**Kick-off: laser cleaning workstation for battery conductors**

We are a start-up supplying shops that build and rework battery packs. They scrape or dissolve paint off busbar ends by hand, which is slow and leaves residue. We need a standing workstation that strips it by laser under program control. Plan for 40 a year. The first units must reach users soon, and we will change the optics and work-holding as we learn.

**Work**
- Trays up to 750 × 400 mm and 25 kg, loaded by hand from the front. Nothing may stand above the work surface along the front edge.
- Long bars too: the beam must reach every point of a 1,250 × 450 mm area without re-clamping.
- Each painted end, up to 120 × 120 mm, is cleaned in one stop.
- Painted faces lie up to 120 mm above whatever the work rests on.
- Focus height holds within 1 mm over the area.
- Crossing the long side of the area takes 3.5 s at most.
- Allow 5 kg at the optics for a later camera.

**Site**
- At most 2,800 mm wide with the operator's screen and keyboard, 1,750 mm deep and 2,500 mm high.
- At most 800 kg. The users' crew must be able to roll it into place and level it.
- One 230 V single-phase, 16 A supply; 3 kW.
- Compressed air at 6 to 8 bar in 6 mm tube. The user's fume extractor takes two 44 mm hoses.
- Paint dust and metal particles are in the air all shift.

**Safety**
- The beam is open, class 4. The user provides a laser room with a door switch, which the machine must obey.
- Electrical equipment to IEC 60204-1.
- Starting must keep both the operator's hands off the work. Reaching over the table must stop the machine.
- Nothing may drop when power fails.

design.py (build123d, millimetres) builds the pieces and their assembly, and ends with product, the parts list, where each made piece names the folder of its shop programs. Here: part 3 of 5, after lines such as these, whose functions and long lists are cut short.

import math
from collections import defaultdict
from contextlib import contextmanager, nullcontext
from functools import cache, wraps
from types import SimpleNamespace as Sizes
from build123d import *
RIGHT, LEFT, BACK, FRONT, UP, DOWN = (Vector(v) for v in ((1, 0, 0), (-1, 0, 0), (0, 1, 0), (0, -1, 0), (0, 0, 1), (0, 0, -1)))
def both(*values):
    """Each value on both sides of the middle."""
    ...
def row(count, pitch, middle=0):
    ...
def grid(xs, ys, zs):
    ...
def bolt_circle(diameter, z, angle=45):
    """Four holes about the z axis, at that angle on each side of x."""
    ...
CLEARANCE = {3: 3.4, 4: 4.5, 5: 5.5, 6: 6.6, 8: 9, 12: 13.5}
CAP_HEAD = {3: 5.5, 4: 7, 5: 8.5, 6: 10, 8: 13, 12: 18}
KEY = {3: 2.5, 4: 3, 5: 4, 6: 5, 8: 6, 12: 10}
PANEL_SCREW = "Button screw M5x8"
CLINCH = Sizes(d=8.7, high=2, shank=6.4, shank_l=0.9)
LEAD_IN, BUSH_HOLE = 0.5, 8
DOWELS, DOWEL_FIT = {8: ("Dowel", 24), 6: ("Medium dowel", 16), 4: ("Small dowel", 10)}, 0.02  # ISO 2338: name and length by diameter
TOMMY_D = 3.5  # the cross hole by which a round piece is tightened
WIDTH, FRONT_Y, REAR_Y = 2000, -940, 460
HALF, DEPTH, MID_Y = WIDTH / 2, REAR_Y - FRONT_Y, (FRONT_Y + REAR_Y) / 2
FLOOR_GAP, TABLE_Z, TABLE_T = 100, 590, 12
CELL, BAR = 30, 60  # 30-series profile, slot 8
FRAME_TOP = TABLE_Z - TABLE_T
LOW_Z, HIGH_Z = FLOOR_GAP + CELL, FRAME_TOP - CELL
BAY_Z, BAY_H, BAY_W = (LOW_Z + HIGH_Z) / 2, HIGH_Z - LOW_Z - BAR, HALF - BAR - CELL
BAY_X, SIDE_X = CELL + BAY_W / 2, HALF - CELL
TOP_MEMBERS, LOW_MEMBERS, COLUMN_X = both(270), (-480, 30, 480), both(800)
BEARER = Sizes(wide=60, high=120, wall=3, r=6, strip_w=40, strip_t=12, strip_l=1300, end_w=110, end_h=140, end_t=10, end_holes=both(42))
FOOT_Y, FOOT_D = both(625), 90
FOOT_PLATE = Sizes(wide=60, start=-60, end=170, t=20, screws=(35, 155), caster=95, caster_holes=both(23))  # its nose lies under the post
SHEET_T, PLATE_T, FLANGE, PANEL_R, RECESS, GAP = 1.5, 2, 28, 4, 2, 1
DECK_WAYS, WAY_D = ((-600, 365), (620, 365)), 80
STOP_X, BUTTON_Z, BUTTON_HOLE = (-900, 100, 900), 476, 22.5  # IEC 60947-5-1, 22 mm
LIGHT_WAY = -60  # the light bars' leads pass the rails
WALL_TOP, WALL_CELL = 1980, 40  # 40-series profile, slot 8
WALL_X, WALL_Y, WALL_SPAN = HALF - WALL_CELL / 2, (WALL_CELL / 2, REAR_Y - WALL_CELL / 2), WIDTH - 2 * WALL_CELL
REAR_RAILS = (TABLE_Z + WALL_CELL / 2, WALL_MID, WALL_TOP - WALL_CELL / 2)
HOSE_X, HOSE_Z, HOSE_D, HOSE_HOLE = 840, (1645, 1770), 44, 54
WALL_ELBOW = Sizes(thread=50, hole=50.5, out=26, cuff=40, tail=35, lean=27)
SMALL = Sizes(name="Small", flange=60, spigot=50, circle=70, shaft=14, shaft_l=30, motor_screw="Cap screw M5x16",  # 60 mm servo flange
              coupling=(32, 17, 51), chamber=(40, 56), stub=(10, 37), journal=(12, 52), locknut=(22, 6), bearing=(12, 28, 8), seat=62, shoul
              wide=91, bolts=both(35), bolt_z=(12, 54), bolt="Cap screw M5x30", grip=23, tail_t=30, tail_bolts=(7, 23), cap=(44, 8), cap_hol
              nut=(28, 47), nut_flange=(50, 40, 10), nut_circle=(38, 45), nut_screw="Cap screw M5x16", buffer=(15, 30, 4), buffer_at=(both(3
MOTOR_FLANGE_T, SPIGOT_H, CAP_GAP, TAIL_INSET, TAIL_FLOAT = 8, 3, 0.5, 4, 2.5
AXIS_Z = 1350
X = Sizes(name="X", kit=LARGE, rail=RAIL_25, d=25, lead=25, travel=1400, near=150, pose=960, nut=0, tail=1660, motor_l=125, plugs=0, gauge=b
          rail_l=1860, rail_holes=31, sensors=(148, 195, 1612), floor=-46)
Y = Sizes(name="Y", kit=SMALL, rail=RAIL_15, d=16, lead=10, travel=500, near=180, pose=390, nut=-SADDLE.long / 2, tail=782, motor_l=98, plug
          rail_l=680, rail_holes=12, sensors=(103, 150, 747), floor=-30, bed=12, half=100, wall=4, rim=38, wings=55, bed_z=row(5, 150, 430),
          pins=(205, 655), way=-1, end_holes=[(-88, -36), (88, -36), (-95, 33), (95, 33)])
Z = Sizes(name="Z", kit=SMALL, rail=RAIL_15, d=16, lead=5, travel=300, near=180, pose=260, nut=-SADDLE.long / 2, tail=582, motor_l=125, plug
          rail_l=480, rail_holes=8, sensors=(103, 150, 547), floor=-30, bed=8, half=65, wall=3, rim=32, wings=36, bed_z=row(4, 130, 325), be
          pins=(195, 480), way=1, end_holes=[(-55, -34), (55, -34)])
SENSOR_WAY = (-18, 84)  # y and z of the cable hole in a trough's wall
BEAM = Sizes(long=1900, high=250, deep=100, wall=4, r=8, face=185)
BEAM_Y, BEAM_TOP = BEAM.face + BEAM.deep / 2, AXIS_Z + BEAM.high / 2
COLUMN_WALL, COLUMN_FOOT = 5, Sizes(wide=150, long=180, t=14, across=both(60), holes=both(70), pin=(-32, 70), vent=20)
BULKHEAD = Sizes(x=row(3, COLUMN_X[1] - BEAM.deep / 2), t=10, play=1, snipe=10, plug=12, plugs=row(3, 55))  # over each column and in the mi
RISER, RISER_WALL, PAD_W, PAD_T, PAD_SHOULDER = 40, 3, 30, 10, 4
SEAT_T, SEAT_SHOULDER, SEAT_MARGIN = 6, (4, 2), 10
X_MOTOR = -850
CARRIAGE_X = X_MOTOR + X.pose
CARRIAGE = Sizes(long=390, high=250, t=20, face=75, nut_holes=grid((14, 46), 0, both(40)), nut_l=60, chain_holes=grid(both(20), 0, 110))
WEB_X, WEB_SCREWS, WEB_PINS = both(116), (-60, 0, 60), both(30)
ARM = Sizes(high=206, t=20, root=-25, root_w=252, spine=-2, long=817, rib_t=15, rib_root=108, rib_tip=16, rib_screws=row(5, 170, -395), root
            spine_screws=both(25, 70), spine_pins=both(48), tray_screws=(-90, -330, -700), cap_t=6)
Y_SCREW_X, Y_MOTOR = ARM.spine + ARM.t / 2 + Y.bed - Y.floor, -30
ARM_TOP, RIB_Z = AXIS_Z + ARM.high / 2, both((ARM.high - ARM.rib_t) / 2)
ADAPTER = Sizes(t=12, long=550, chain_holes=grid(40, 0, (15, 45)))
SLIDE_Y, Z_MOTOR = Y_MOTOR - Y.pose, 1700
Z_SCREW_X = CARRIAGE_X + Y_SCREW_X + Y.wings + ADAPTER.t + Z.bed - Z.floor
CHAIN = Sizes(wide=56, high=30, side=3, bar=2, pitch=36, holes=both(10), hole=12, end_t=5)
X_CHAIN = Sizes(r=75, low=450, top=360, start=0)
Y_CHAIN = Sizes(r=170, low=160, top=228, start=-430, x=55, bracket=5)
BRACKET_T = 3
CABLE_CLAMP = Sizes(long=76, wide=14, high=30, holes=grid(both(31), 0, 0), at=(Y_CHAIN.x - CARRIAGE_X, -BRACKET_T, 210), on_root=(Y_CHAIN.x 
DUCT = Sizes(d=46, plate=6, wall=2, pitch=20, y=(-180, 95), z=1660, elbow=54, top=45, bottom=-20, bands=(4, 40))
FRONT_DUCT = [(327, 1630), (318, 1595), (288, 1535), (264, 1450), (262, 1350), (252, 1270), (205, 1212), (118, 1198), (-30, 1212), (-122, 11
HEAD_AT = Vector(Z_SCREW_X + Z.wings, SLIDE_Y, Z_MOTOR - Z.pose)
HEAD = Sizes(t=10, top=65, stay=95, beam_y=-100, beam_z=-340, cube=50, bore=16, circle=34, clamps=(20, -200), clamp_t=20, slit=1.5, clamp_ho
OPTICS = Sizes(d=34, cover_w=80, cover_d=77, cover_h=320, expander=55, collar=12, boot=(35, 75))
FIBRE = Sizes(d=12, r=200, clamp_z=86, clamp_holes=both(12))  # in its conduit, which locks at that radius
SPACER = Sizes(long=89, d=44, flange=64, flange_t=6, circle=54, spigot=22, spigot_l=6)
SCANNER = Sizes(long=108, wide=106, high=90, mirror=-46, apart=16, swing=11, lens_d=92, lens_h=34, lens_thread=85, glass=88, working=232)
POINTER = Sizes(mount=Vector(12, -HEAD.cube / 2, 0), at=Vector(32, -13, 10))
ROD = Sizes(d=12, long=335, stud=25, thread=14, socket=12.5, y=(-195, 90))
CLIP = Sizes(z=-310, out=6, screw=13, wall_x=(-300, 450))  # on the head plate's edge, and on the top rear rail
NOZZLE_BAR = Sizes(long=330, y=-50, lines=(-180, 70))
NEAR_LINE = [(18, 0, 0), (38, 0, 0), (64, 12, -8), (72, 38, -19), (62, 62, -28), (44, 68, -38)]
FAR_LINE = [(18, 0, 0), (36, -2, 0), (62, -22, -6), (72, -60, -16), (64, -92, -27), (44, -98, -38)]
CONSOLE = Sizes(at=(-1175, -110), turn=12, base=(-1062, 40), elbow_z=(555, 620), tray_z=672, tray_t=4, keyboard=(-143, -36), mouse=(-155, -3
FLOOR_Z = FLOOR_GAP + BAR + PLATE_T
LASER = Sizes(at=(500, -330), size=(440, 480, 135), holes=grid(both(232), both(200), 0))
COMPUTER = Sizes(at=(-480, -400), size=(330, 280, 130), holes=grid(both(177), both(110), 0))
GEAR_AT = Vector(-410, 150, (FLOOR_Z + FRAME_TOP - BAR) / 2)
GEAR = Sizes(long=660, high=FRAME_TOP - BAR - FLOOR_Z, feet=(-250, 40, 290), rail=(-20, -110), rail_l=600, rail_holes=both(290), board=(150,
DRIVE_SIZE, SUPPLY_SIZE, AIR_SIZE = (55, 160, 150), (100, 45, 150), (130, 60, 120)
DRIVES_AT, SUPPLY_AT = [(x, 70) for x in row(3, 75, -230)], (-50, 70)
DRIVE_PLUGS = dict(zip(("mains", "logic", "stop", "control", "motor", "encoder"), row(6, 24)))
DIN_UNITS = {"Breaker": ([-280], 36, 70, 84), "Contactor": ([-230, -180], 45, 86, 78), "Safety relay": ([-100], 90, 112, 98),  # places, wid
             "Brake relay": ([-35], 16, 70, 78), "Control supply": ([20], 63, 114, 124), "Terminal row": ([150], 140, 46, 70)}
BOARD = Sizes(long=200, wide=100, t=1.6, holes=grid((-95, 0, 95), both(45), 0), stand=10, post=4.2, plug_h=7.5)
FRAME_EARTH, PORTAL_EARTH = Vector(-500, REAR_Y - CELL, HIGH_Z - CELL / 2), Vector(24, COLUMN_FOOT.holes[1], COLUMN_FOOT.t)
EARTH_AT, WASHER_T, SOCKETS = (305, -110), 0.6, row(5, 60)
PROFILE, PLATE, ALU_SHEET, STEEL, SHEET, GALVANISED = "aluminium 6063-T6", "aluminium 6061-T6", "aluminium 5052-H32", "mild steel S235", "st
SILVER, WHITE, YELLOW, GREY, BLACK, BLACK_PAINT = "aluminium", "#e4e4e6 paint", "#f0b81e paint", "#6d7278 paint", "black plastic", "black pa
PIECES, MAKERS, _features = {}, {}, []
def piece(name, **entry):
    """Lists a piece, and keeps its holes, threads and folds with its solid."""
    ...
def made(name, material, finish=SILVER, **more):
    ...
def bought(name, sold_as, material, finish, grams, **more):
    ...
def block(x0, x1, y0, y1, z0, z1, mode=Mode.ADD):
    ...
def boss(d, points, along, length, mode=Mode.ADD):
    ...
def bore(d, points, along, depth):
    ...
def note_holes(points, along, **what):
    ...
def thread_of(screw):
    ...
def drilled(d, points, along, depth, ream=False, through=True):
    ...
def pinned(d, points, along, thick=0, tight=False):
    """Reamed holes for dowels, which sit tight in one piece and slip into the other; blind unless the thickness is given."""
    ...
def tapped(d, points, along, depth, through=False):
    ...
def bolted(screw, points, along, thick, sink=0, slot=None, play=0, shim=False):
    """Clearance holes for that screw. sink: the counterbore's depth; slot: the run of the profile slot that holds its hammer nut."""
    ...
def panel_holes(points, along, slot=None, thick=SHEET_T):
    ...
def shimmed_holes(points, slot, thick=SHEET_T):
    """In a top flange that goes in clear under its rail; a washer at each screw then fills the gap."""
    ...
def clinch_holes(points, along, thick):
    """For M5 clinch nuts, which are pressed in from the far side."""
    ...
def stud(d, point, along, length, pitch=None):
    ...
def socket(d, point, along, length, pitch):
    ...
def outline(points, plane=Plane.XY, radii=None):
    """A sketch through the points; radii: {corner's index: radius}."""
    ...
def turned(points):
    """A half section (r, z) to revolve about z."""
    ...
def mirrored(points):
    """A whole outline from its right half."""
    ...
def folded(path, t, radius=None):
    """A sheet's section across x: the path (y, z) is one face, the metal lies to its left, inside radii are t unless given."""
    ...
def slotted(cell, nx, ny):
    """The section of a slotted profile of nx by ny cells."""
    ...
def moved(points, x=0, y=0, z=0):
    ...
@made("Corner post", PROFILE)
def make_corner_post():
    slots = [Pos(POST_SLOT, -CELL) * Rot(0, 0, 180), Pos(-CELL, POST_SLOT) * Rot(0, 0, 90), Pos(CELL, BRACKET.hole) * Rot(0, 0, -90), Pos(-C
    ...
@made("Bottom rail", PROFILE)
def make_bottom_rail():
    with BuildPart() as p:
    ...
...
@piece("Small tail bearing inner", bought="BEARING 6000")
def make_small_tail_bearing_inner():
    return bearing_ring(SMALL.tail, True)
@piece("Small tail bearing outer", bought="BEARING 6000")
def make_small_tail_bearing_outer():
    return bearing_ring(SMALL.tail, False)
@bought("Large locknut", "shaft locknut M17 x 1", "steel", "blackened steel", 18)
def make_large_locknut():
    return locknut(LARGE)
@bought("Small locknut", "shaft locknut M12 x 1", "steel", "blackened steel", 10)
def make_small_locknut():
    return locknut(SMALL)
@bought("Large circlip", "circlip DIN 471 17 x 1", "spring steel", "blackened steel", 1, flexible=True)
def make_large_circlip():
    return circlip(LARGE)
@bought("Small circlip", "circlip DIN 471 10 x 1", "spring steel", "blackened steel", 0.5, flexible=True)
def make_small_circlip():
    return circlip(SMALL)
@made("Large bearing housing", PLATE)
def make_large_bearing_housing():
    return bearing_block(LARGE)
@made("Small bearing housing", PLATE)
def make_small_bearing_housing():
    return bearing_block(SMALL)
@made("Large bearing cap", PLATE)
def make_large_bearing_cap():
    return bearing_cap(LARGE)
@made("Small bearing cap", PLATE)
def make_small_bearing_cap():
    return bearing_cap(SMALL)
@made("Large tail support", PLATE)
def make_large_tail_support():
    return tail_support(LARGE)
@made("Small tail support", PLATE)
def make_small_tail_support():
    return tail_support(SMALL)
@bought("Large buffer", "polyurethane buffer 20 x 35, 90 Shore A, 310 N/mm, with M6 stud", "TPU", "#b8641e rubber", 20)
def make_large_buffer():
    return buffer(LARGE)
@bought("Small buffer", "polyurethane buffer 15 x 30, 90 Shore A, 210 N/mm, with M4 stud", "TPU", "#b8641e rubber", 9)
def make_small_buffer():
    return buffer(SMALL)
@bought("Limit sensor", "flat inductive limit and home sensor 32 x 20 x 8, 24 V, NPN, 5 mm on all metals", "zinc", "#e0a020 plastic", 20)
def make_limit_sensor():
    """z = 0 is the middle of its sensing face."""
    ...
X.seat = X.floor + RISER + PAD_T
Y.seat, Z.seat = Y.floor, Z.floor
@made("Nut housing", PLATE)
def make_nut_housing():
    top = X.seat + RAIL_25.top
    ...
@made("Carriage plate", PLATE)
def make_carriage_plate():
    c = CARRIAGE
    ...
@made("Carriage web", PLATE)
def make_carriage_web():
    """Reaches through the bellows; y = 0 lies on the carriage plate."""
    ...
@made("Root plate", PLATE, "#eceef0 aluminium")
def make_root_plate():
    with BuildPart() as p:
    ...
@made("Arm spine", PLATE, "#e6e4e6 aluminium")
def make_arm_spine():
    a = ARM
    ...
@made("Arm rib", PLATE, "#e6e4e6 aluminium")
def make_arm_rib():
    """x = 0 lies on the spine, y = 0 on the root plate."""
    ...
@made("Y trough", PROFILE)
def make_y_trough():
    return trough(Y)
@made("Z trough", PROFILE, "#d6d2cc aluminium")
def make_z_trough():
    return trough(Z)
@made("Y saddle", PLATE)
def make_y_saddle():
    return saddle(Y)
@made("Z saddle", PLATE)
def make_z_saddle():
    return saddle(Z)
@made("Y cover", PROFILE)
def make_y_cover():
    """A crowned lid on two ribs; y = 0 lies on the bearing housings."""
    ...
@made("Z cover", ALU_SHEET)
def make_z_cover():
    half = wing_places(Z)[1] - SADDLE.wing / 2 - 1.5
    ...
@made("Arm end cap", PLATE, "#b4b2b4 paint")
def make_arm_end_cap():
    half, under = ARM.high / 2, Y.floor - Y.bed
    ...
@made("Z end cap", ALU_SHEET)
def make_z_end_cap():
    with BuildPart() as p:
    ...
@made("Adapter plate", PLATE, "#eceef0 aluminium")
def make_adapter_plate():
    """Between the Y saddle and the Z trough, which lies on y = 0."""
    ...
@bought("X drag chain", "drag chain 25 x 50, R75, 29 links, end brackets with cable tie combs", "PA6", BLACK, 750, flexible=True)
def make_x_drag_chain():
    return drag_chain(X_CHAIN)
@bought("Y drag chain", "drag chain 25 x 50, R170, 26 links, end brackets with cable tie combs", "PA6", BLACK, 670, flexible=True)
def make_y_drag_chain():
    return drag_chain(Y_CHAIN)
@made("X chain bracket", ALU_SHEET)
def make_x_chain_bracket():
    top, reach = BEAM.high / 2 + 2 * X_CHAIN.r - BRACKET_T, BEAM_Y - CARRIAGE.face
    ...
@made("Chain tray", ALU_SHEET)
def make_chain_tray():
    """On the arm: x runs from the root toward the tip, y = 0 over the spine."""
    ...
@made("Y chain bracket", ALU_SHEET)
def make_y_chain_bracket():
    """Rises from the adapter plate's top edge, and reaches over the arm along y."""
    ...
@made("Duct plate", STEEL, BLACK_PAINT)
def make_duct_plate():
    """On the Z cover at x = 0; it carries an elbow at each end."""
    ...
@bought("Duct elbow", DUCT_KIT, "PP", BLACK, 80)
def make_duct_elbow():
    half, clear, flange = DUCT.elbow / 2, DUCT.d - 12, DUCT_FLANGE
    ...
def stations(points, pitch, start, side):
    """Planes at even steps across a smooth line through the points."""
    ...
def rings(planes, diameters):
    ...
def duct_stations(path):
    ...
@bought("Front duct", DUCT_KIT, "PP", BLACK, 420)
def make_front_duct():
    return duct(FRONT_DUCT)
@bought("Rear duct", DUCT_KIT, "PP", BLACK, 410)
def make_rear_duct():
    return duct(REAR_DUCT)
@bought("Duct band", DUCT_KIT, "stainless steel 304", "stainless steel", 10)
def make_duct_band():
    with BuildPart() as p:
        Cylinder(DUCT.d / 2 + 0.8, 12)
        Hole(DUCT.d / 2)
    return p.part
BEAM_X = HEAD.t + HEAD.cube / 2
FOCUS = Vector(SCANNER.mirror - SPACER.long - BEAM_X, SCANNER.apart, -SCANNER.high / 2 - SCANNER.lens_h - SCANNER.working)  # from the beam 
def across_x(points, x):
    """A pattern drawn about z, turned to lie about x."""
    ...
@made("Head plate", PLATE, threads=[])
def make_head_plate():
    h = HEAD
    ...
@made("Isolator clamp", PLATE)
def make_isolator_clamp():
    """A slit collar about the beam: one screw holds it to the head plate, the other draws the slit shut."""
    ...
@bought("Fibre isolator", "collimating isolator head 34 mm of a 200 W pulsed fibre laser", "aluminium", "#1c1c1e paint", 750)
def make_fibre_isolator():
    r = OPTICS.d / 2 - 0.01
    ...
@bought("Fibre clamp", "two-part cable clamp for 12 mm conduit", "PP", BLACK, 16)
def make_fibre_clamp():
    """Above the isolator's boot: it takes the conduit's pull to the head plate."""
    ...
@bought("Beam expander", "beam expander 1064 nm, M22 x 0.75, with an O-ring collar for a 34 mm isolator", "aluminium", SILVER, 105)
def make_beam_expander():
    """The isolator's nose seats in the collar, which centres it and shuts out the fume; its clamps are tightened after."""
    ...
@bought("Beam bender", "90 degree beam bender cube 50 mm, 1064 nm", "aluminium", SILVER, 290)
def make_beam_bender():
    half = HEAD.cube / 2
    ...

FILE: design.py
@bought("Focus pointer", "red pointer laser 650 nm 24 V 1 W on a tilting arm", "aluminium", BLACK_PAINT, 60)
def make_focus_pointer():
    """Aimed past the nozzle bar: its dot meets the laser's own pilot beam when the work is in focus."""
    with BuildPart() as p:
        block(-8, 40, -PLATE_T, 0, -7, 16)
        boss(10, [POINTER.at], BACK, -POINTER.at.Y)
        with Locations(Plane(POINTER.at, z_dir=FOCUS - POINTER.mount - POINTER.at, x_dir=BACK.cross(FOCUS - POINTER.mount - POINTER.at))):
            Box(30, 18, 40)
        bolted("Button screw M4x8", [(0, -PLATE_T, 0)], BACK, PLATE_T)
    return p.part


@made("Optics cover", ALU_SHEET, "#1c1c50 paint")
def make_optics_cover():
    """A channel along x, open toward y = 0."""
    o, half = OPTICS, OPTICS.cover_w / 2
    screws = [z - HEAD.top + o.cover_h / 2 for z in HEAD.clamps]
    with BuildPart() as p:
        extrude(folded([(GAP, -half), (o.cover_d, -half), (o.cover_d, half), (GAP, half)], SHEET_T), o.cover_h / 2, both=True)
        for side in (-1, 1):
            bolted("Button screw M4x8", grid(screws, 0.75 * HEAD.cube, side * half), DOWN * side, SHEET_T, play=0.5)
    return p.part


@made("Scanner spacer", PLATE)
def make_scanner_spacer():
    """z = 0 lies on the scanner; the spigot enters the head plate."""
    s, r = SPACER, SPACER.spigot / 2 - 0.02
    with BuildPart() as p:
        revolve(turned([(HEAD.bore / 2, 0), (s.flange / 2, 0), (s.flange / 2, s.flange_t), (s.d / 2, s.flange_t), (s.d / 2, s.long), (r, s.long),
                        (r, s.long + s.spigot_l - LEAD_IN), (r - LEAD_IN, s.long + s.spigot_l), (HEAD.bore / 2, s.long + s.spigot_l)]), Axis.Z)
        bolted("Cap screw M4x12", bolt_circle(s.circle, s.flange_t), DOWN, s.flange_t)
        tapped(5, bolt_circle(HEAD.circle, s.long), DOWN, 12)
        tapped(4, grid(0, both(HEAD.circle / 2), s.long), DOWN, 12)
        pinned(4, [(HEAD.circle / 2, 0, s.long)], DOWN)
        pinned(4, grid(both(s.circle / 2), 0, 0), UP, s.flange_t, tight=True)
    return p.part


GALVO = "two-axis galvanometer scanner, 10 mm aperture, 15 V 60 W, servo motors with position encoders"


@bought("Scanner", GALVO, "aluminium", "#b0aeae paint", 1560)
def make_scanner():
    """The beam enters at the origin, along -x."""
    s = SCANNER
    with BuildPart() as p:
        block(-s.long, 0, s.apart - s.wide / 2, s.apart + s.wide / 2, -s.high / 2, s.high / 2)
        chamfer(p.edges().filter_by(Axis.Z), 3)
        block(s.mirror - 16, s.mirror + 16, -14, s.apart + 14, -s.high / 2, 14, Mode.SUBTRACT)  # the mirrors' room
        bore(HEAD.bore - 2, [(0, 0, 0)], LEFT, -s.mirror)
        bore(8.06, [(s.mirror, 0, 14)], UP, 26)
        bore(8.06, [(s.mirror - 14, s.apart, 0)], LEFT, 26)
        bore(s.lens_thread - 15, [(s.mirror, s.apart, -s.high / 2)], UP, s.high / 2 - 12)  # clear of the swung beam
        pinned(4, grid(0, both(SPACER.circle / 2), 0), LEFT)
        socket(s.lens_thread, (s.mirror, s.apart, -s.high / 2), UP, 9, 1)
        tapped(4, across_x(bolt_circle(SPACER.circle, 0), 0), LEFT, 8)
    return p.part


@bought("Scan mirror", GALVO, "glass", "chrome", 12)
def make_scan_mirror():
    with BuildPart() as p:
        Box(14, 1.5, 14)
        boss(4, [(0, 0, 6)], UP, 8)
        boss(8, [(0, 0, 14)], UP, 25.95)
    return p.part


@bought("Scanner plug", GALVO, "ABS", BLACK, 30)
def make_scanner_plug():  # D-sub 25 with a side outlet
    with BuildPart() as p:
        block(-34, 34, -10, 0, -15, 15)
        fillet(p.edges().filter_by(Axis.Y), 2)
    return p.part


@bought("Scan lens", "f-theta lens 1064 nm, f = 210, field 145 square, working distance 232, M85 x 1", "aluminium", "#dcdcde aluminium", 520)
def make_scan_lens():
    r, glass, h = SCANNER.lens_d / 2, SCANNER.glass / 2, SCANNER.lens_h
    with BuildPart() as p:
        revolve(turned([(0, 0), (r - 1, 0), (r - 1, 9 - h), (r, 8 - h), (r, -h), (glass, -h), (glass, 3 - h), (0, 3 - h)]), Axis.Z)
        stud(SCANNER.lens_thread, (0, 0, 0), UP, 7, pitch=1)
    return p.part


@made("Hanger rod", PLATE, threads=[])
def make_hanger_rod():
    with BuildPart() as p:
        boss(ROD.d, [(0, 0, 0)], UP, ROD.long)
        tapped(6, [(0, 0, 0)], UP, ROD.thread)
        tapped(6, [(0, 0, ROD.long)], DOWN, ROD.thread)
        drilled(TOMMY_D, [(-ROD.d / 2, 0, ROD.long / 2)], RIGHT, ROD.d)
    return p.part


@piece("Hanger stud with thread lock", bought="ISO4026 M6x25")
def make_hanger_stud():
    with BuildPart() as p:
        boss(6, [(0, 0, 0)], DOWN, ROD.stud)
        chamfer(p.edges().sort_by(Axis.Z)[0], 0.6)
        with BuildSketch():
            RegularPolygon(1.5, 6, major_radius=False)
        extrude(amount=-3.5, mode=Mode.SUBTRACT)
    return p.part


@made("Nozzle bar", PROFILE)
def make_nozzle_bar():
    rods = moved(grid(0, ROD.y, WALL_CELL / 2), y=-NOZZLE_BAR.y)
    with BuildPart() as p:
        extrude(Plane.ZX * slotted(WALL_CELL, 1, 1), NOZZLE_BAR.long / 2, both=True)
        bolted("Cap screw M6x20", moved(rods, z=-WALL_CELL), UP, WALL_CELL - WALL_SINK, sink=WALL_SINK)
        bore(ROD.socket, rods, DOWN, WALL_SINK)  # each rod passes the slot's lips and stands on the core
        note_holes(rods, DOWN, d=CLEARANCE[6], depth=WALL_SINK, through=False, sink=WALL_SINK, sink_d=ROD.socket)
    return p.part


AIR_KIT = "jointed air line 1/4 inch with base, 6 mm push-in tee and nozzle"


@bought("Air line base", AIR_KIT, "brass", "chrome", 70)
def make_air_line_base():
    with BuildPart() as p:
        block(0, NEAR_LINE[0][0], -10, 10, -10, 24)
        block(0, SHEET_T, -26, 26, -9, 9)
        boss(12, [(9, 0, 24)], UP, 22)
        panel_holes(grid(SHEET_T, 18, 0), LEFT, BACK)
    return p.part


def line_stations(path):
    return stations(path, 14, RIGHT, Vector(0, math.copysign(1, path[-1][1]), 2))


def air_line(path):
    planes = line_stations(path)
    with BuildPart() as p:
        loft(rings(planes, [(8, 13, 11)[k % 3] for k in range(len(planes))]), ruled=True)
    return p.part


@bought("Near air line", AIR_KIT, "acetal (POM)", "#23237a plastic", 25)
def make_near_air_line():
    return air_line(NEAR_LINE)


@bought("Far air line", AIR_KIT, "acetal (POM)", "#1c1c48 plastic", 25)
def make_far_air_line():
    return air_line(FAR_LINE)


@bought("Air nozzle", AIR_KIT, "acetal (POM)", "#e2c85a plastic", 2)
def make_air_nozzle():
    with BuildPart() as p:
        revolve(turned([(1.5, 0), (5.5, 0), (5.5, 5), (2.5, 17), (1.5, 17)]), Axis.Z)
    return p.part


# ======== Console
CONSOLE_ARM = "monitor and keyboard arm with friction joints, VESA 75"


@bought("Console mount", CONSOLE_ARM, "aluminium", BLACK_PAINT, 520)
def make_console_mount():
    reach = -HALF - CONSOLE.base[0]
    with BuildPart() as p:
        boss(64, [(0, 0, 5)], UP, 76)
        fillet(p.edges().filter_by(GeomType.CIRCLE), 16)
        block(0, reach, -16, 16, -14, 24)
        block(reach - 5, reach, *CONSOLE.plate)
        bolted("Cap screw M6x12", grid(reach - 5, (-26, 100), (0, -CELL)), RIGHT, 5, slot=BACK)
    return p.part


LINK_L = math.dist(CONSOLE.at, CONSOLE.base)


@bought("Console link", CONSOLE_ARM, "aluminium", "#d0d4d8 paint", 380)
def make_console_link():
    with BuildPart() as p:
        with BuildSketch(Plane.YZ):
            RectangleRounded(44, 30, 9)
        extrude(amount=LINK_L)
        bore(100, [(0, 0, -30)], UP, 60)
        bore(64, [(LINK_L, 0, -30)], UP, 60)
    return p.part


@bought("Console elbow", CONSOLE_ARM, "aluminium", "#2c2c2e paint", 520)
def make_console_elbow():
    with BuildPart() as p:
        boss(100, [(0, 0, 0)], DOWN, CONSOLE.elbow_z[1] - CONSOLE.elbow_z[0])
        fillet(p.edges().sort_by(Axis.Z)[0], 24)
    return p.part


RISER_H = 125


@bought("Console riser", CONSOLE_ARM, "aluminium", "#e6e2de paint", 620)
def make_console_riser():
    shelf = CONSOLE.tray_z - CONSOLE.elbow_z[1]
    with BuildPart() as p:
        extrude(outline([(28, 0), (28, RISER_H), (-12, RISER_H), (-55, shelf), (-110, shelf), (-110, shelf - 14), (-70, 0)], Plane.XZ), 30, both=True)
        tapped(5, moved(CONSOLE.tray_holes, z=shelf), DOWN, 10)
    return p.part


SCREEN_AT = Pos(CONSOLE.screen[0], 0, CONSOLE.screen[1] - CONSOLE.elbow_z[1] - RISER_H) * Rot(0, CONSOLE.tilt, 0)
VESA = grid(0, both(37.5), both(37.5))  # VESA 75, M4


@bought("Console column", CONSOLE_ARM, "aluminium", BLACK_PAINT, 480)
def make_console_column():
    """About the monitor's back, which leans."""
    with BuildPart() as p:
        with Locations(SCREEN_AT.inverse() * Pos(17, 0, 0)):
            Box(22, 44, 160, align=(Align.CENTER, Align.CENTER, Align.MIN))
        block(0, 20, -18, 18, -18, 14)
        block(0, PLATE_T, -48, 48, -48, 48)
        bolted("Button screw M4x8", moved(VESA, PLATE_T), LEFT, PLATE_T)
    return p.part


@bought("Monitor", "22 inch monitor 24 V 20 W, VESA 75", "ABS", "#77726f plastic", 2700)
def make_monitor():
    with BuildPart() as p:
        block(-26, -14, -245, 245, -148, 148)
        fillet(p.edges().filter_by(Axis.X), 5)
        with BuildSketch(Plane.YZ.offset(-14)):
            with Locations((0, -30)):
                RectangleRounded(340, 200, 30)
        extrude(amount=14, taper=40)
        tapped(4, VESA, LEFT, 8)
    return p.part


@made("Keyboard tray", ALU_SHEET, "#2c2c2e paint")
def make_keyboard_tray():
    """x runs along the keyboard, y toward the operator; the mouse lies on the narrow end."""
    with BuildPart() as p:
        extrude(folded([(60, 0), (226, 0), (226, 20)], CONSOLE.tray_t), 450, both=True)
        block(195, 450, 0, 230, 0, 30, Mode.SUBTRACT)
        block(-450, -270, 0, 100, 0, 20, Mode.SUBTRACT)
        bolted("Button screw M5x12", [(h.Y, -h.X, CONSOLE.tray_t) for h in CONSOLE.tray_holes], DOWN, CONSOLE.tray_t, play=0.5)
    return p.part


@bought("Keyboard", "USB keyboard 5 V", "ABS", "#2a2a30 plastic", 520)
def make_keyboard():
    with BuildPart() as p:
        block(-75, 75, -220, 220, 4, 18)
        fillet(p.edges().filter_by(Axis.Z), 6)
        boss(14, grid(both(60), both(200), 0), UP, 4)
        with Locations(*grid(row(5, 19, -18) + [52], row(15, 19, 66) + row(3, 19, -110) + row(4, 19, -179), 21)):
            Box(15, 15, 6)
    return p.part


@bought("Mouse", "USB mouse 5 V", "ABS", BLACK, 85)
def make_mouse():
    with BuildPart() as p:
        for z, long, wide in ((0, 52, 29), (12, 55, 31), (26, 45, 26), (35, 20, 12)):
            with BuildSketch(Plane.XY.offset(z)):
                Ellipse(long, wide)
        loft()
    return p.part


# ======== Electrics
def floor_unit(unit):
    (w, d, h), ear = unit.size, unit.holes[-1].X + 10
    with BuildPart() as p:
        block(-w / 2, w / 2, -d / 2, d / 2, 0, h)
        block(-ear, ear, -d / 2, d / 2, 0, PLATE_T)
        with Locations(*grid(row(12, 16), -d / 2, h / 2)):  # air inlets
            Box(8, 6, h - 40, mode=Mode.SUBTRACT)
        with Locations(*grid(SOCKETS, d / 2, h / 2)):  # sockets
            Box(36, 24, 22)
        panel_holes(moved(unit.holes, z=PLATE_T), DOWN, thick=PLATE_T)
    return p.part


@bought("Laser source", "air-cooled pulsed fibre laser 1064 nm, 200 W beam, 230 V 900 W", "steel", "#2c2c30 paint", 24000)
def make_laser_source():
    return floor_unit(LASER)


@bought("Computer", "industrial PC 230 V 150 W with motion controller card and scanner card", "steel", "#3a3c40 paint", 6500)
def make_computer():
    return floor_unit(COMPUTER)


def ears(size):
    return grid(0, 0, both(size[2] / 2 + 8))


@made("Electrical plate", GALVANISED, "zinc steel")
def make_electrical_plate():
    g, half, top = GEAR, GEAR.high / 2, GEAR.high / 2 - GAP
    units = [(at, DRIVE_SIZE) for at in DRIVES_AT] + [(SUPPLY_AT, SUPPLY_SIZE)]
    with BuildPart() as p:
        extrude(folded([(-FLANGE, -half), (0, -half), (0, top), (-FLANGE, top)], PLATE_T), g.long / 2, both=True)
        panel_holes(grid(g.feet, 10 - FLANGE, PLATE_T - half), DOWN, thick=PLATE_T)
        shimmed_holes(grid(row(2, CELL, TOP_MEMBERS[0] - GEAR_AT.X), 10 - FLANGE, top - PLATE_T), BACK, PLATE_T)
        mounts = [q for (x, z), size in units for q in moved(ears(size), x, 0, z)]
        clinch_holes(mounts + moved(grid(g.rail_holes, 0, g.rail[1]), g.rail[0]) + grid(EARTH_AT[0], 0, EARTH_AT[1]), FRONT, PLATE_T)
        bore(BOARD.post, [(g.board[0] + h.X, 0, g.board[1] + h.Y) for h in BOARD.holes], FRONT, PLATE_T)
    return p.part


def unit_back(size):
    w, _, h = size
    block(-w / 2, w / 2, 0, PLATE_T, -h / 2 - 15, h / 2 + 15)
    panel_holes(moved(ears(size), y=PLATE_T), FRONT, thick=PLATE_T)


def servo_drive():
    w, d, h = DRIVE_SIZE
    with BuildPart() as p:
        unit_back(DRIVE_SIZE)
        block(-w / 2, w / 2, 0, d - 12, -h / 2, h / 2)
        with Locations(*grid(w / 2, row(8, 12, 60), 0)):  # cooling fins
            Box(20, 7, h, mode=Mode.SUBTRACT)
        with Locations(*grid(0, d - 6, list(DRIVE_PLUGS.values()))):
            Box(20, 12, 18)
    return p.part


SAFE_DRIVE = ", with two-channel safe torque off, dynamic braking and a separate logic supply"


@bought("Servo drive 750", "AC servo drive 230 V for 750 W, 5 A, 15 A peak" + SAFE_DRIVE, "PC-ABS V0", "#303236 plastic", 1300)
def make_servo_drive_750():
    return servo_drive()


@bought("Servo drive 400", "AC servo drive 230 V for 400 W, 2.8 A, 9 A peak" + SAFE_DRIVE, "PC-ABS V0", "#303236 plastic", 1000)
def make_servo_drive_400():
    return servo_drive()


@bought("Scanner supply", "enclosed power supply 230 V to +15 V and -15 V, 6 A", "aluminium", SILVER, 750)
def make_scanner_supply():
    w, d, h = SUPPLY_SIZE
    with BuildPart() as p:
        unit_back(SUPPLY_SIZE)
        block(-w / 2, w / 2, 0, d, -h / 2, h / 2)
        with Locations(*grid(row(7, 12), d, 20)):
            Box(5, 3, 70, mode=Mode.SUBTRACT)
    return p.part


@bought("Air set", "filter regulator 8 bar with 24 V 3 W solenoid valve and pressure switch", "aluminium", "#c4c8cc paint", 720)
def make_air_set():
    w, d, h = AIR_SIZE
    with BuildPart() as p:
        unit_back(AIR_SIZE)
        block(-w / 2, w / 2, 0, d - 10, -18, 18)
        boss(36, [(-35, 28, -h / 2)], UP, h)
        boss(32, [(-35, d - 10, 0)], BACK, 10)
        block(20, 50, 12, 44, 18, 55)
    return p.part


def hat_section(play=0.0):  # EN 60715 TH 35 x 7.5
    return [(y, z) for z, y in mirrored([(13.5 + play, -play), (13.5 + play, 6.5), (17.5, 6.5), (17.5, 7.5)])]


@bought("DIN rail", "DIN rail TH 35 x 7.5, 600 long", "steel", "zinc steel", 210)
def make_din_rail():
    with BuildPart() as p:
        extrude(outline(hat_section(), Plane.YZ), GEAR.rail_l / 2, both=True)
        block(-GEAR.rail_l, GEAR.rail_l, 1, 8, -12.5, 12.5, Mode.SUBTRACT)
        panel_holes(grid(GEAR.rail_holes, 1, 0), FRONT, thick=1)
    return p.part

def din_unit(name):
    _, w, d, h = DIN_UNITS[name]
    with BuildPart() as p:
        block(-w / 2, w / 2, 3, d - 16, -h / 2, h / 2)
        block(-w / 2, w / 2, d - 16, d, -22, 22)
        extrude(outline(hat_section(0.5), Plane.YZ), w, both=True, mode=Mode.SUBTRACT)
    return p.part


@bought("Breaker", "two-pole breaker and fuse 230 V 16 A, 30 mA, with DIN rail clip", "PA6 V0", "#d8d8d4 plastic", 220)
def make_breaker():
    return din_unit("Breaker")


@bought("Contactor", "contactor 230 V 32 A with mirror contact, coil 24 V, with DIN rail clip", "PA6 V0", "#55585c plastic", 480)
def make_contactor():
    return din_unit("Contactor")


@bought("Safety relay", "modular safety relay 24 V: six two-channel inputs, monitored reset, contactor feedback, prompt and delayed outputs of 2 A, with DIN rail clip", "PA6 V0", "#e8c01e plastic", 520)
def make_safety_relay():
    return din_unit("Safety relay")


@bought("Brake relay", "interface relay, coil 24 V 10 mA with diode, contact 6 A with varistor, with DIN rail clip", "PA6 V0", "#3a6ab0 plastic", 60)
def make_brake_relay():
    return din_unit("Brake relay")


@bought("Control supply", "power supply 230 V to 24 V 10 A, with DIN rail clip", "aluminium", SILVER, 1000)
def make_control_supply():
    return din_unit("Control supply")


@bought("Terminal row", "23 terminal blocks 32 A with earth terminals and 24 V fuse terminals, with DIN rail clip", "PA6 V0", "#8a8e92 plastic", 250)
def make_terminal_row():
    return din_unit("Terminal row")


@bought("Earth lug", "earth ring terminal M5", "copper", "tin", 2)
def make_earth_lug():
    with BuildPart() as p:
        block(-5, 18, 0, 1, -5, 5)
        block(10, 18, 0, 6, -3, 3)
        bolted(PANEL_SCREW, [(0, 1, 0)], FRONT, 1)
    return p.part


@piece("Board spacer", bought="STANDOFF M3x12")
def make_board_spacer():
    with BuildPart() as p:
        boss(BOARD.post, [(0, 0, 0)], UP, PLATE_T + BOARD.stand)
        Hole(1.5)
    return p.part


@made("IO board", "FR4", "green plastic")
def make_io_board():
    with BuildPart() as p:
        with BuildSketch():
            Rectangle(BOARD.long, BOARD.wide)
        extrude(amount=BOARD.t)
        bolted("Cap screw M3x6", moved(BOARD.holes, z=BOARD.t), DOWN, BOARD.t, play=-0.2)
    return p.part


# ======== Fasteners
@piece("Fan nut", bought="ISO10511 M4")
def make_fan_nut():
    with BuildPart() as p:
        with BuildSketch():
            RegularPolygon(3.5, 6, major_radius=False)
        extrude(amount=3.2)
        boss(6.4, [(0, 0, 0)], UP, 5)
        Hole(2)
    return p.part


@bought("Cable clamp", "two-part cable clamp 50 x 17, foam lined", "PA6", BLACK, 22)
def make_cable_clamp():
    c = CABLE_CLAMP
    with BuildPart() as p:
        block(-c.long / 2, c.long / 2, -c.high, 0, -c.wide / 2, c.wide / 2)
        block(-25, 25, -25, -8, -c.wide, c.wide, Mode.SUBTRACT)
        bolted("Cap screw M5x40", moved(c.holes, y=-c.high), BACK, c.high)
    return p.part


@bought("Bundle clamp", "foam-lined cable bundle clamp 62 mm for slot 8", "PA6", BLACK, 25)
def make_bundle_clamp():
    reach = REAR_Y - WALL_CELL - DECK_WAYS[0][1]
    with BuildPart() as p:
        Cylinder(35, 16)
        block(-5, 5, 0, reach, -8, 8)
        block(-52, 52, reach - 5, reach, -8, 8)
        Hole(31)
        bolted("Cap screw M6x12", grid(both(43), reach - 5, 0), BACK, 5, slot=RIGHT)
    return p.part


@bought("Cable clip", "lined P-clip cable clamp for 7 mm, M5", "steel", "zinc steel", 4)
def make_cable_clip():
    with BuildPart() as p:
        block(-5, 5, -SHEET_T, 0, 0, CLIP.screw + 5)
        boss(2 * CLIP.out - 1, [(-5, -CLIP.out, 0)], RIGHT, 10)
        bore(7.2, [(-5, -CLIP.out, 0)], RIGHT, 10)
        bolted(PANEL_SCREW, [(0, -SHEET_T, CLIP.screw)], BACK, SHEET_T)
    return p.part


@piece("Clinch nut", bought="CLINCH M5")
def make_clinch_nut():
    with BuildPart() as p:
        boss(CLINCH.d, [(0, 0, 0)], UP, CLINCH.high)
        boss(CLINCH.shank, [(0, 0, 0)], DOWN, CLINCH.shank_l)
        Hole(2.5)
    return p.part


@bought("Toothed washer", "toothed lock washer DIN 6798 A5.3", "spring steel", "zinc steel", 0.3)
def make_toothed_washer():
    with BuildPart() as p:
        with BuildSketch():
            Circle(5)
            Circle(2.65, mode=Mode.SUBTRACT)
            with PolarLocations(5, 12):
                Rectangle(2.4, 0.6, mode=Mode.SUBTRACT)
        extrude(amount=WASHER_T)
    return p.part


@bought("Cable bush", "push-in cable grommet 6 x 8", "rubber EPDM", "black rubber", 0.3)
def make_cable_bush():
    with BuildPart() as p:
        boss(BUSH_HOLE + 3, [(0, 0, 0)], UP, 1.5)
        boss(BUSH_HOLE + 0.4, [(0, 0, 0)], DOWN, 5)
        Hole(3)
    return p.part


@piece("Packing washer", bought="ISO7089 M5")
def make_packing_washer():
    with BuildPart() as p:
        boss(10, [(0, 0, 0)], UP, GAP)
        Hole(2.65)
    return p.part


def dowel(d):
    with BuildPart() as p:
        boss(d, [(0, 0, 0)], UP, DOWELS[d][1])
        chamfer(p.edges().filter_by(GeomType.CIRCLE), LEAD_IN)
    return p.part


@piece("Dowel", bought="ISO2338 8x24")
def make_dowel():
    return dowel(8)


@piece("Medium dowel", bought="ISO2338 6x16")
def make_medium_dowel():
    return dowel(6)


@piece("Small dowel", bought="ISO2338 4x10")
def make_small_dowel():
    return dowel(4)


STANDARDS = {"Cap": "ISO4762", "Button": "ISO7380", "Countersunk": "ISO10642"}


@cache
def make_screw(name):
    kind, d, long = name.split()[0], thread_of(name), float(name.rpartition("x")[2])
    r, cap = d / 2, CAP_HEAD[d] / 2
    head = {"Cap": [(r, 0), (cap, 0), (cap, 0.9 * d), (cap - 0.1 * d, d), (0, d)],
            "Button": [(r, 0), (0.95 * d, 0), (0.95 * d, 0.1 * d), (0.75 * d, 0.35 * d), (0.4 * d, 0.55 * d), (0, 0.55 * d)],
            "Countersunk": [(r, -0.62 * d), (1.12 * d, 0), (0, 0)]}[kind]
    with BuildPart() as p:
        revolve(turned([(0, -long), (r - 0.1 * d, -long), (r, 0.1 * d - long), *head]), Axis.Z)
        with BuildSketch(Plane.XY.offset(head[-1][1])):
            RegularPolygon((KEY[d] if kind == "Cap" else 0.62 * d) / 2, 6, major_radius=False)
        extrude(amount=-0.4 * d, mode=Mode.SUBTRACT)
    return p.part


# ======== Assembly, in the order of work
PLACES, BODIES, JOINS, ORDER = defaultdict(list), defaultdict(list), [], []
_steps, _body = [ORDER], ["frame"]


def facing(origin, z, x=None):
    return Plane(origin=origin, x_dir=x, z_dir=z).location


def turned_by(place, way):
    return (place * Pos(way)).position - place.position


def spot(place, *point):
    return (place * Pos(*point)).position


X.at = facing((X_MOTOR, BEAM.face + X.floor, AXIS_Z), RIGHT, UP)
Y.at = facing((CARRIAGE_X + Y_SCREW_X, Y_MOTOR, AXIS_Z), FRONT, DOWN)
Z.at = facing((Z_SCREW_X, SLIDE_Y, Z_MOTOR), DOWN, BACK)
(X.on, X.moves), (Y.on, Y.moves), (Z.on, Z.moves) = ("frame", "arm"), ("arm", "slide"), ("slide", "head")
SCANNER_AT = HEAD_AT + Vector(-SPACER.long, HEAD.beam_y, HEAD.beam_z)
MIRROR_A = SCANNER_AT + Vector(SCANNER.mirror, 0, 0)
MIRROR_B = MIRROR_A + Vector(0, SCANNER.apart, 0)
CLIP_AT = HEAD_AT + Vector(HEAD.t / 2, HEAD.beam_y - OPTICS.cover_w / 2, CLIP.z)
RAIL_CLIPS = [Pos(0, WALL_Y[1], REAR_RAILS[2]) * Rot(turn, 0, 0) * Pos(0, -WALL_CELL / 2) * Rot(0, 2 * turn, 0) * Pos(0, 0, -CLIP.screw) for turn in (0, 90)]
BAR_AT = HEAD_AT + Vector(HEAD.t / 2, NOZZLE_BAR.y, HEAD.arm_z - ROD.long + WALL_SINK - WALL_CELL / 2)
CONSOLE_AT = Pos(*CONSOLE.at) * Rot(0, 0, CONSOLE.turn)
MONITOR_AT = CONSOLE_AT * Pos(0, 0, CONSOLE.elbow_z[1] + RISER_H) * SCREEN_AT
BOOM_TOP = WALL_TOP + SHEET_T + CELL
X_CHAIN_AT = Pos(X_CHAIN.start, BEAM_Y, BEAM_TOP)
Y_CHAIN_AT = Pos(Y_CHAIN.x, Y_CHAIN.start, ARM_TOP + BRACKET_T) * Rot(0, 0, -90)
WALL_ELBOWS = [Pos(HOSE_X, RECESS, z) * Rot(0, WALL_ELBOW.lean, 0) * facing((0, 0, 0), FRONT, DOWN) for z in HOSE_Z]
DUCT_X = Z_SCREW_X + SMALL.flange / 2 + PLATE_T


@contextmanager
def on(body):
    _body.append(body)
    yield
    _body.pop()


@contextmanager
def group(name, way, travel):
    """What is built aside, and then put in as one."""
    _steps.append([])
    yield
    steps = _steps.pop()
    _steps[-1].append({"group": name, "steps": steps})
    step(["@" + name], way, travel)


def copy_of(name, place, body=None):
    PLACES[name].append(place)
    BODIES[body or _body[-1]].append(f"{name}-{len(PLACES[name])}")
    return f"{name}-{len(PLACES[name])}"


def step(copies, way, travel, then=(), **more):
    """then: the further moves of a way that bends, from the place outward."""
    moves = {"path": [way * travel, *then]} if then else {"from": [round(v, 6) for v in way], "travel": travel}
    _steps[-1].append({"put": copies, **moves, **more})
    return copies


def holes_in(name):
    MAKERS[name]()
    return MAKERS[name].features.holes


def put(name, place, way, travel=60, body=None):
    """One piece, with its clinch nuts or dowels pressed in first."""
    copy, holes = copy_of(name, place, body), [h for h in holes_in(name) if h.clinch or h.pin]
    with group(f"{copy.lower()} with inserts", way, travel) if holes else nullcontext():
        step([copy], way, travel)
        for h in holes:
            if h.clinch:
                insert = put("Clinch nut", place * facing(h.at + h.along * h.depth, h.along), turned_by(place, h.along), 10)
            else:
                pin, long = DOWELS[h.pin]
                insert = put(pin, place * facing(h.at - h.along * long / 2, h.along), turned_by(place, -h.along), long)
            JOINS.append([insert, copy, "press"])
    return copy


def bush(name, at, out):
    """In a cable hole of the last copy of that piece."""
    JOINS.append([put("Cable bush", facing(at, out), out, 10), f"{name}-{len(PLACES[name])}", "press"])


def screw_holes(name, only):
    return [h for h in holes_in(name) if h.screw and (only is None or only(h))]


def slot_nut(d, at, out, slot):
    """A hammer nut: dropped in, and given a quarter turn."""
    step([copy_of(f"Hammer nut M{d}", facing(at, out, slot))], out, 10, turn={"at": list(at), "axis": list(out), "angle": 90})

def nuts(name, place, slots=None):
    """A hammer nut under each slot screw of a piece."""
    for k, h in enumerate(screw_holes(name, lambda h: h.slot is not None)):
        slot_nut(thread_of(h.screw), spot(place, h.at + h.along * h.depth), turned_by(place, -h.along), slots[k] if slots else turned_by(place, h.slot))


def screws(name, place, only=None, then=(), lift=2):
    """The screws that pass through a piece; on the slides, those with a short grip have thread lock."""
    sets = defaultdict(list)
    if shims := [copy_of("Packing washer", place * facing(h.at + h.along * h.depth, -h.along)) for h in screw_holes(name, only) if h.shim]:
        step(shims, then[0].normalized(), then[0].length, then[1:])
    for h in screw_holes(name, only):
        title = h.screw + " with thread lock" * (_body[-1] != "frame" and h.depth - h.sink <= thread_of(h.screw))
        PIECES[title] = {"bought": f"{STANDARDS[h.screw.split()[0]]} {h.screw.split()[-1]}"}
        sets[h.screw, tuple(h.along)].append(copy_of(title, place * facing(h.at + h.along * h.sink, -h.along)))
    for (screw, along), copies in sets.items():
        step(copies, turned_by(place, -Vector(along)), int(screw.rpartition("x")[2]) + lift, then)


def fit(name, place, way, travel=60, slots=None, **reach):
    """Hammer nuts, the piece, then its screws."""
    nuts(name, place, slots)
    copy = put(name, place, way, travel)
    screws(name, place, **reach)
    return copy


def bracket(corner, first, second, out, slots=None):
    fit("Corner bracket", facing(corner, second, first), first + second, 30, slots, then=[(first + second) * 50, out])


def in_slot(hole):
    return hole.slot is not None


def not_in_slot(hole):
    return hole.slot is None


def side_rails(z, free, ends):
    """Both side rails of one level, and the brackets that tie that level to the corner posts."""
    for side in (-1, 1):
        put("Side rail", Pos(side * SIDE_X, MID_Y, z), RIGHT * side, 80)
        for out in (LEFT, RIGHT) * (z == HIGH_Z):
            bush("Side rail", Vector(side * SIDE_X, MID_Y, z) + out * CELL, out)
        for y, inward, _ in ends:
            bracket((side * (HALF - CELL / 2), y + inward.Y * BAR, z + free.Z * CELL), inward, free, RIGHT * side * 60)
            bracket((side * (HALF - BAR), y + inward.Y * CELL, z - free.Z * CELL / 2), LEFT * side, inward, UP * 500, [RIGHT, UP])


def build_bearer(x, ends):
    """MAG welded, then faced on its strip."""
    with group(f"bearer {len(PLACES['Bearer']) + 1}", UP, 160):
        tube = put("Bearer", Pos(x, MID_Y, FRAME_TOP - BEARER.strip_t - BEARER.high / 2), UP)
        JOINS.append([put("Bearer strip", Pos(x, MID_Y, FRAME_TOP), UP), tube, "weld"])
        for y, inward, turn in ends:
            JOINS.append([put("Bearer end", Pos(x, y + inward.Y * CELL, HIGH_Z) * turn, -inward), tube, "weld"])


def build_base():
    ends = [(FRONT_Y, BACK, Rot(0, 0, 0)), (REAR_Y, FRONT, Rot(0, 0, 180))]
    for x in LOW_MEMBERS:
        put("Foot member" if x == LOW_MEMBERS[1] else "Cross member", Pos(x, MID_Y, LOW_Z), UP)
    for y, inward, turn in ends:
        rail = Pos(0, y + inward.Y * CELL / 2, LOW_Z) * turn
        put("Bottom rail", rail, -inward)
        put("Middle post", Pos(0, 0, BAY_Z - LOW_Z) * rail, UP)
        screws("Bottom rail", rail)
        for x in LOW_MEMBERS:
            bracket((x + CELL, y + inward.Y * CELL, LOW_Z - CELL / 2), RIGHT, inward, UP * 500)
        bracket((LOW_MEMBERS[1] - CELL, y + inward.Y * CELL, LOW_Z - CELL / 2), LEFT, inward, UP * 500)
    for x, y, turn in ((-1, -1, Rot(0, 0, 0)), (1, -1, Rot(0, 180, 0)), (-1, 1, Rot(180, 0, 0)), (1, 1, Rot(0, 0, 180))):
        put("Corner post", Pos(x * SIDE_X, MID_Y + y * (DEPTH / 2 - CELL), BAY_Z) * turn, RIGHT * x)
    side_rails(LOW_Z, UP, ends)
    for name in ("Left floor", "Right floor"):
        fit(name, Pos(0, MID_Y, FLOOR_Z), UP, 500)
    fit("Laser source", Pos(*LASER.at, FLOOR_Z), UP, 500)
    fit("Computer", Pos(*COMPUTER.at, FLOOR_Z), UP, 500)
    for y, inward, turn in ends:
        put("Top rail", Pos(0, y + inward.Y * CELL / 2, HIGH_Z) * turn, UP, 80)
        for out in (FRONT, BACK) * (y == FRONT_Y):
            bush("Top rail", Vector(LIGHT_WAY, y + CELL / 2, HIGH_Z) + out * CELL / 2, out)
    side_rails(HIGH_Z, DOWN, ends)
    for x in TOP_MEMBERS:
        put("Cross member", Pos(x, MID_Y, HIGH_Z), UP, 80)
    for x in COLUMN_X:
        build_bearer(x, ends)
    for y, inward, turn in ends:
        screws("Top rail", Pos(0, y + inward.Y * CELL / 2, HIGH_Z) * turn)
    for x in (-SIDE_X, LOW_MEMBERS[1], SIDE_X):
        for y, (_, _, turn) in zip(FOOT_Y, ends):
            plate = Pos(x, MID_Y + y, FLOOR_GAP - FOOT_PLATE.t) * turn
            fit("Foot plate", plate, DOWN, 30)
            if abs(x) == SIDE_X:
                caster = plate * Pos(0, FOOT_PLATE.caster)
                step([copy_of("Caster fork", caster), copy_of("Caster wheel", caster)], DOWN, 20)
                screws("Caster fork", caster)
            with group(f"foot {len(PLACES['Foot plate'])}", DOWN, 30):
                put("Levelling foot", Pos(x, MID_Y + y), UP)
                put("Foot nut", plate * Rot(180, 0, 0), UP)


def panel_unit(at, plate, names, behind):
    """A 22 mm control in a panel whose outer face is at that place."""
    out = turned_by(at, UP)
    put(plate, at, out)
    step([copy_of(name, at * Pos(0, 0, LEGEND_T)) for name in names], out, 60)
    put(behind, at * Pos(0, 0, -SHEET_T), -out, 30)


def gland(at, then=(), name="Gland"):
    out = turned_by(at, UP)
    put(name, at, out, 20)
    step([copy_of(f"{name} nut", at * Pos(0, 0, -SHEET_T))], -out, 60, then)


def earth(at, **reach):
    put("Toothed washer", at * facing((0, 0, 0), BACK), turned_by(at, BACK))
    fit("Earth lug", at * Pos(0, WASHER_T), turned_by(at, BACK), **reach)


def build_cabinet():
    for name, side in (("Left front panel", -1), ("Right front panel", 1)):
        fit(name, Pos(side * BAY_X, FRONT_Y + RECESS, BAY_Z), FRONT, then=[BACK * 120, LEFT * side * 70, UP * 500], lift=40)
    for x in STOP_X:
        panel_unit(facing((x, FRONT_Y + RECESS, BUTTON_Z), FRONT, RIGHT), "Stop guard", ["Emergency stop button"], "Contact block")
    gear = Pos(GEAR_AT)
    nuts("Electrical plate", gear)
    with group("electrics", BACK, 400):
        sheet, board = put("Electrical plate", gear, UP), gear * facing((GEAR.board[0], BOARD.stand, GEAR.board[1]), BACK, LEFT)
        for h in BOARD.holes:
            JOINS.append([put("Board spacer", board * Pos(h.X, h.Y, -BOARD.stand - PLATE_T), FRONT, 20), sheet, "press"])
        fit("DIN rail", gear * Pos(GEAR.rail[0], 0, GEAR.rail[1]), BACK)
        for name, (places, *_) in DIN_UNITS.items():
            for x in places:
                JOINS.append([put(name, gear * Pos(x, 0, GEAR.rail[1]), RIGHT, 850), "DIN rail-1", "clamp"])
        units = zip(("Servo drive 750", "Servo drive 400", "Servo drive 400", "Scanner supply"), (*DRIVES_AT, SUPPLY_AT))
        for name, (x, z) in units:
            fit(name, gear * Pos(x, 0, z), BACK, 180)
        earth(gear * Pos(EARTH_AT[0], 0, EARTH_AT[1]))
        fit("IO board", board, BACK)
    screws("Electrical plate", gear, then=[FRONT * 60, LEFT * 80, UP * 500], lift=40)
    slot_nut(5, FRAME_EARTH, FRONT, RIGHT)
    earth(Pos(FRAME_EARTH) * Rot(180, 0, 0))
    fit("Deck", Pos(0, 0, TABLE_Z), UP)
    for x, y in DECK_WAYS:
        put("Deck grommet", Pos(x, y, FRAME_TOP), UP, 30)
    fit("Table top", Pos(0, 0, TABLE_Z), UP)


def build_portal():
    """MAG welded; then its feet are faced, and all four pads are milled from one zero."""
    with group("portal", UP, 100):
        beam = put("Beam", Pos(0, BEAM_Y, AXIS_Z), UP)
        for x in sorted(BULKHEAD.x, key=abs):  # pushed in from the nearer end, and plug welded through all four walls
            JOINS.append([put("Beam bulkhead", Pos(x, BEAM_Y, AXIS_Z - BEAM.high / 2 + BEAM.wall), LEFT if x < 0 else RIGHT, BEAM.long / 2 - abs(x) + 20), beam, "weld"])
        for x in COLUMN_X:
            column = put("Column", Pos(x, BEAM_Y, TABLE_Z + COLUMN_FOOT.t), DOWN)
            JOINS.extend([[column, beam, "weld"], [put("Column foot", Pos(x, BEAM_Y, TABLE_Z), DOWN), column, "weld"]])
        for name, x in (("Motor pad", X_MOTOR), ("Tail pad", X_MOTOR + X.tail - SEAT_MARGIN)):
            JOINS.append([put(name, facing((x, BEAM.face, AXIS_Z), FRONT, RIGHT), FRONT), beam, "weld"])
        for z in X.gauge:
            riser = put("Rail riser", Pos(0, BEAM.face - RISER / 2, AXIS_Z + z), FRONT)
            JOINS.extend([[riser, beam, "weld"], [put("Rail pad", facing((0, BEAM.face - RISER, AXIS_Z + z), FRONT, RIGHT), FRONT), riser, "weld"]])
    for x in COLUMN_X:
        for out in (FRONT, BACK):
            screws("Column foot", Pos(x, BEAM_Y, TABLE_Z), lambda h: h.at.dot(out) > 0, then=[out * 300], lift=20)
    earth(Pos(COLUMN_X[0], BEAM_Y, TABLE_Z) * Pos(PORTAL_EARTH) * Rot(90, 0, 0), then=[BACK * 300], lift=30)


def fit_trough(a):
    fit(f"{a.name} trough", a.at, RIGHT)
    bush(f"{a.name} trough", spot(a.at, a.way * a.half, *SENSOR_WAY), turned_by(a.at, RIGHT * a.way))


def build_guides(a):
    out, along = turned_by(a.at, BACK), turned_by(a.at, UP)
    for z in a.sensors:
        fit("Limit sensor", a.at * Pos(0, a.floor, z), out, 100)
    for x in a.gauge:
        fit(f"{a.name} rail", a.at * Pos(x, a.seat, rail_middle(a)), out, 100)
        step([copy_of(f"{a.name} guide block", a.at * Pos(x, a.seat, a.pose + z), a.moves) for z in a.blocks], along, a.tail - a.pose + 350)


def bearing(a, name, z, way):
    rings = step([copy_of(f"{a.kit.name} {name} bearing inner", a.at * Pos(0, 0, z), f"{a.name} screw"), copy_of(f"{a.kit.name} {name} bearing outer", a.at * Pos(0, 0, z))], way, 70)
    return rings[0]

def build_screw(a):
    k, spins, along = a.kit, f"{a.name} screw", turned_by(a.at, UP)
    nut, cap = a.at * Pos(0, 0, a.pose + a.nut), a.at * Pos(0, 0, block_length(k) + CAP_GAP)
    with group(f"{a.name} spindle", -along, a.tail + 150):
        step([copy_of(f"{a.name} ball screw", a.at, spins), copy_of(f"{a.name} ball nut", nut, a.moves)], along, 50)
        put(f"{k.name} bearing cap", cap, -along, 80)
        for z in (k.seat + k.bearing[2], k.seat):
            bearing(a, "thrust", z, -along)
        put(f"{k.name} locknut", a.at * Pos(0, 0, k.seat), -along, 50, spins)
    with on(a.moves):
        screws(f"{a.name} ball nut", nut, then=[turned_by(a.at, BACK) * 150], lift=200 if a is X else 7)
    fit(f"{k.name} bearing housing", a.at, -along, 220)
    screws(f"{k.name} bearing cap", cap, then=[turned_by(a.at, BACK) * 150], lift=12)
    for at in grid(*k.buffer_at, block_length(k)):
        put(f"{k.name} buffer", a.at * Pos(at), along, 20)
    JOINS.append([bearing(a, "tail", tail_seat(a), along), f"{a.name} ball screw-1", "press"])
    put(f"{k.name} circlip", a.at * Pos(0, 0, tail_seat(a) + k.tail[2]), along, 20, spins)
    fit(f"{k.name} tail support", a.at * Pos(0, 0, a.tail), along, 160)
    for at in grid(*k.tail_buffer_at, a.tail):
        put(f"{k.name} buffer", a.at * Pos(at) * Rot(180, 0, 0), -along, 20)


def build_motor(a):
    spins, along, place = f"{a.name} screw", turned_by(a.at, UP), a.at * Rot(0, 0, a.plugs)
    hub = put(f"{a.kit.name} coupling", a.at * Pos(0, 0, a.kit.coupling[1]), -along, 170, spins)
    step([copy_of(f"{a.name} motor", place), copy_of(f"{a.name} motor rotor", place, spins)], -along, 150)
    screws(f"{a.name} motor", place)
    JOINS.extend([[hub, f"{a.name} ball screw-1", "clamp"], [hub, f"{a.name} motor rotor-1", "clamp"]])


def build_x():
    plate = Pos(CARRIAGE_X, CARRIAGE.face, AXIS_Z)
    build_guides(X)
    with on("arm"):
        with group("carriage", FRONT, 120):
            put("Carriage plate", plate, UP)
            for x in WEB_X:
                put("Carriage web", plate * Pos(x, 0), FRONT)
            put("Nut housing", X.at * Pos(0, 0, X.pose), BACK)
            screws("Carriage plate", plate, lambda h: thread_of(h.screw) == 8)
        screws("Carriage plate", plate, lambda h: thread_of(h.screw) == 6)
        fit("X chain bracket", plate, UP)
        fit("Cable clamp", plate * Pos(*CABLE_CLAMP.at), FRONT)
    build_screw(X)
    build_motor(X)
    fit_folding("X drag chain", X_CHAIN_AT, BACK, X, lambda h: h.at.Z > CHAIN.high)


def fit_folding(name, place, way, axis, moving):
    """A chain or bellows, screwed to both sides of a slide."""
    nuts(name, place)
    put(name, place, way, 90 if "chain" in name else 30)
    screws(name, place, lambda h: not moving(h), **({"then": [turned_by(place, FRONT) * 200], "lift": CHAIN.high} if axis is Y else {}))
    with on(axis.moves):
        screws(name, place, moving)


def build_arm():
    root = Pos(CARRIAGE_X, ARM.root, AXIS_Z)
    spine = root * Pos(ARM.spine, 0)
    with group("Y arm", FRONT, 120):
        put("Arm spine", spine, UP)
        for z in RIB_Z:
            put("Arm rib", spine * Pos(-ARM.t / 2, 0, z), LEFT)
        screws("Arm spine", spine)
        fit_trough(Y)
        build_guides(Y)
        with on("slide"):
            fit("Y saddle", Y.at * Pos(0, 0, Y.pose), RIGHT, 80)
        build_screw(Y)
        put("Root plate", root, BACK)
        screws("Root plate", root, lambda h: h.along == FRONT)
        build_motor(Y)
        fit("Y cover", Y.at * Pos(0, SMALL.flange / 2), RIGHT)
        fit("Arm end cap", Y.at * Pos(0, 0, Y.tail + SMALL.tail_t), FRONT)
    screws("Root plate", root, lambda h: h.along == BACK and h.at.X < 0)
    screws("Root plate", root, lambda h: h.along == BACK and h.at.X > 0, then=[RIGHT * 100], lift=12)
    fit("Chain tray", spine * Pos(0, 0, ARM.high / 2) * Rot(0, 0, -90), UP)
    fit("Cable clamp", root * Pos(*CABLE_CLAMP.on_root) * Rot(-90, 0, 0), UP)


def build_slide():
    fit("Adapter plate", Z.at * Pos(0, Z.floor - Z.bed), RIGHT)
    fit_trough(Z)
    build_guides(Z)
    with on("head"):
        fit("Z saddle", Z.at * Pos(0, 0, Z.pose), RIGHT, 80)
    build_screw(Z)
    build_motor(Z)
    fit("Z cover", Z.at * Pos(0, SMALL.flange / 2), RIGHT)
    fit("Z end cap", Z.at * Pos(0, 0, Z.tail + SMALL.tail_t), DOWN)
    fit("Y chain bracket", Pos(CARRIAGE_X + Y_SCREW_X + Y.wings, SLIDE_Y + ADAPTER.chain_holes[0].X, Z_MOTOR) * Rot(0, 0, 90), LEFT)
    with on("arm"):
        fit_folding("Y drag chain", Y_CHAIN_AT, FRONT, Y, lambda h: h.at.Z > CHAIN.high)
    fit("Duct plate", Pos(DUCT_X, SLIDE_Y, DUCT.z), RIGHT)


def build_head():
    head, h = Pos(HEAD_AT), HEAD
    beam = head * Pos(BEAM_X, h.beam_y)
    cube, spacer = beam * Pos(0, 0, h.beam_z), facing(SCANNER_AT, RIGHT, BACK)
    fit("Head plate", head, RIGHT, only=lambda hole: not hole.sink)
    with group("scan head", LEFT, 40):
        step([copy_of("Scanner", Pos(SCANNER_AT)), copy_of("Scanner plug", Pos(SCANNER_AT) * Pos(-SCANNER.long / 2 - 2, SCANNER.apart - SCANNER.wide / 2, -26)),
              copy_of("Scan mirror", Pos(MIRROR_A) * Rot(0, 0, -45), "mirror A"), copy_of("Scan mirror", facing(MIRROR_B, LEFT, (0, 1, -1)), "mirror B")], UP, 50)
        fit("Scanner spacer", spacer, RIGHT)
        put("Scan lens", Pos(MIRROR_B) * Pos(0, 0, -SCANNER.high / 2), DOWN)
    screws("Head plate", head, lambda hole: hole.sink)
    fit("Beam bender", cube, RIGHT)
    put("Beam expander", cube * Pos(0, 0, h.cube / 2), UP, 20)
    fit("Focus pointer", cube * Pos(POINTER.mount), FRONT)
    for z in h.clamps:
        JOINS.append([fit("Isolator clamp", beam * Pos(0, 0, z), RIGHT, only=lambda hole: hole.at.Y < 0), "Fibre isolator-1", "clamp"])
    put("Fibre isolator", cube * Pos(0, 0, h.cube / 2 + OPTICS.expander), UP, 330)
    for z in h.clamps:
        screws("Isolator clamp", beam * Pos(0, 0, z), lambda hole: hole.at.Y > 0)
    fit("Fibre clamp", beam * Pos(0, 0, FIBRE.clamp_z), RIGHT)
    fit("Optics cover", head * facing((h.t, h.beam_y, h.top - OPTICS.cover_h / 2), BACK, UP), RIGHT, 90)
    fit("Cable clip", Pos(CLIP_AT), FRONT)
    for y in ROD.y:
        put("Hanger stud with thread lock", head * Pos(h.t / 2, y, h.arm_z - ROD.stud / 2) * Rot(180, 0, 0), DOWN, 20)
        put("Hanger rod", head * Pos(h.t / 2, y, h.arm_z) * Rot(180, 0, 0), DOWN, 20)
    fit("Nozzle bar", Pos(BAR_AT), DOWN)
    for y, name, path in zip(NOZZLE_BAR.lines, ("Near air line", "Far air line"), (NEAR_LINE, FAR_LINE)):
        base = Pos(BAR_AT) * Pos(WALL_CELL / 2, y - NOZZLE_BAR.y)
        nuts("Air line base", base)
        step([copy_of("Air line base", base), copy_of(name, base), copy_of("Air nozzle", base * line_stations(path)[-1].location)], RIGHT, 40)
        screws("Air line base", base)


def build_ducts():
    for y, name, bands in zip(DUCT.y, ("Front duct", "Rear duct"), (DUCT.bands, ())):
        elbow = Pos(DUCT_X + DUCT.plate, SLIDE_Y + y, DUCT.z)
        start = elbow * Pos(DUCT.elbow / 2, 0, -30)
        unit = [copy_of("Duct elbow", elbow), copy_of(name, start), *(copy_of("Duct band", start * duct_stations(FRONT_DUCT)[k].location) for k in bands)]
        step(unit, RIGHT, 5, [BACK * math.copysign(70, y) + RIGHT * 2, RIGHT * 800] * (y > 0))
        screws("Duct elbow", elbow)
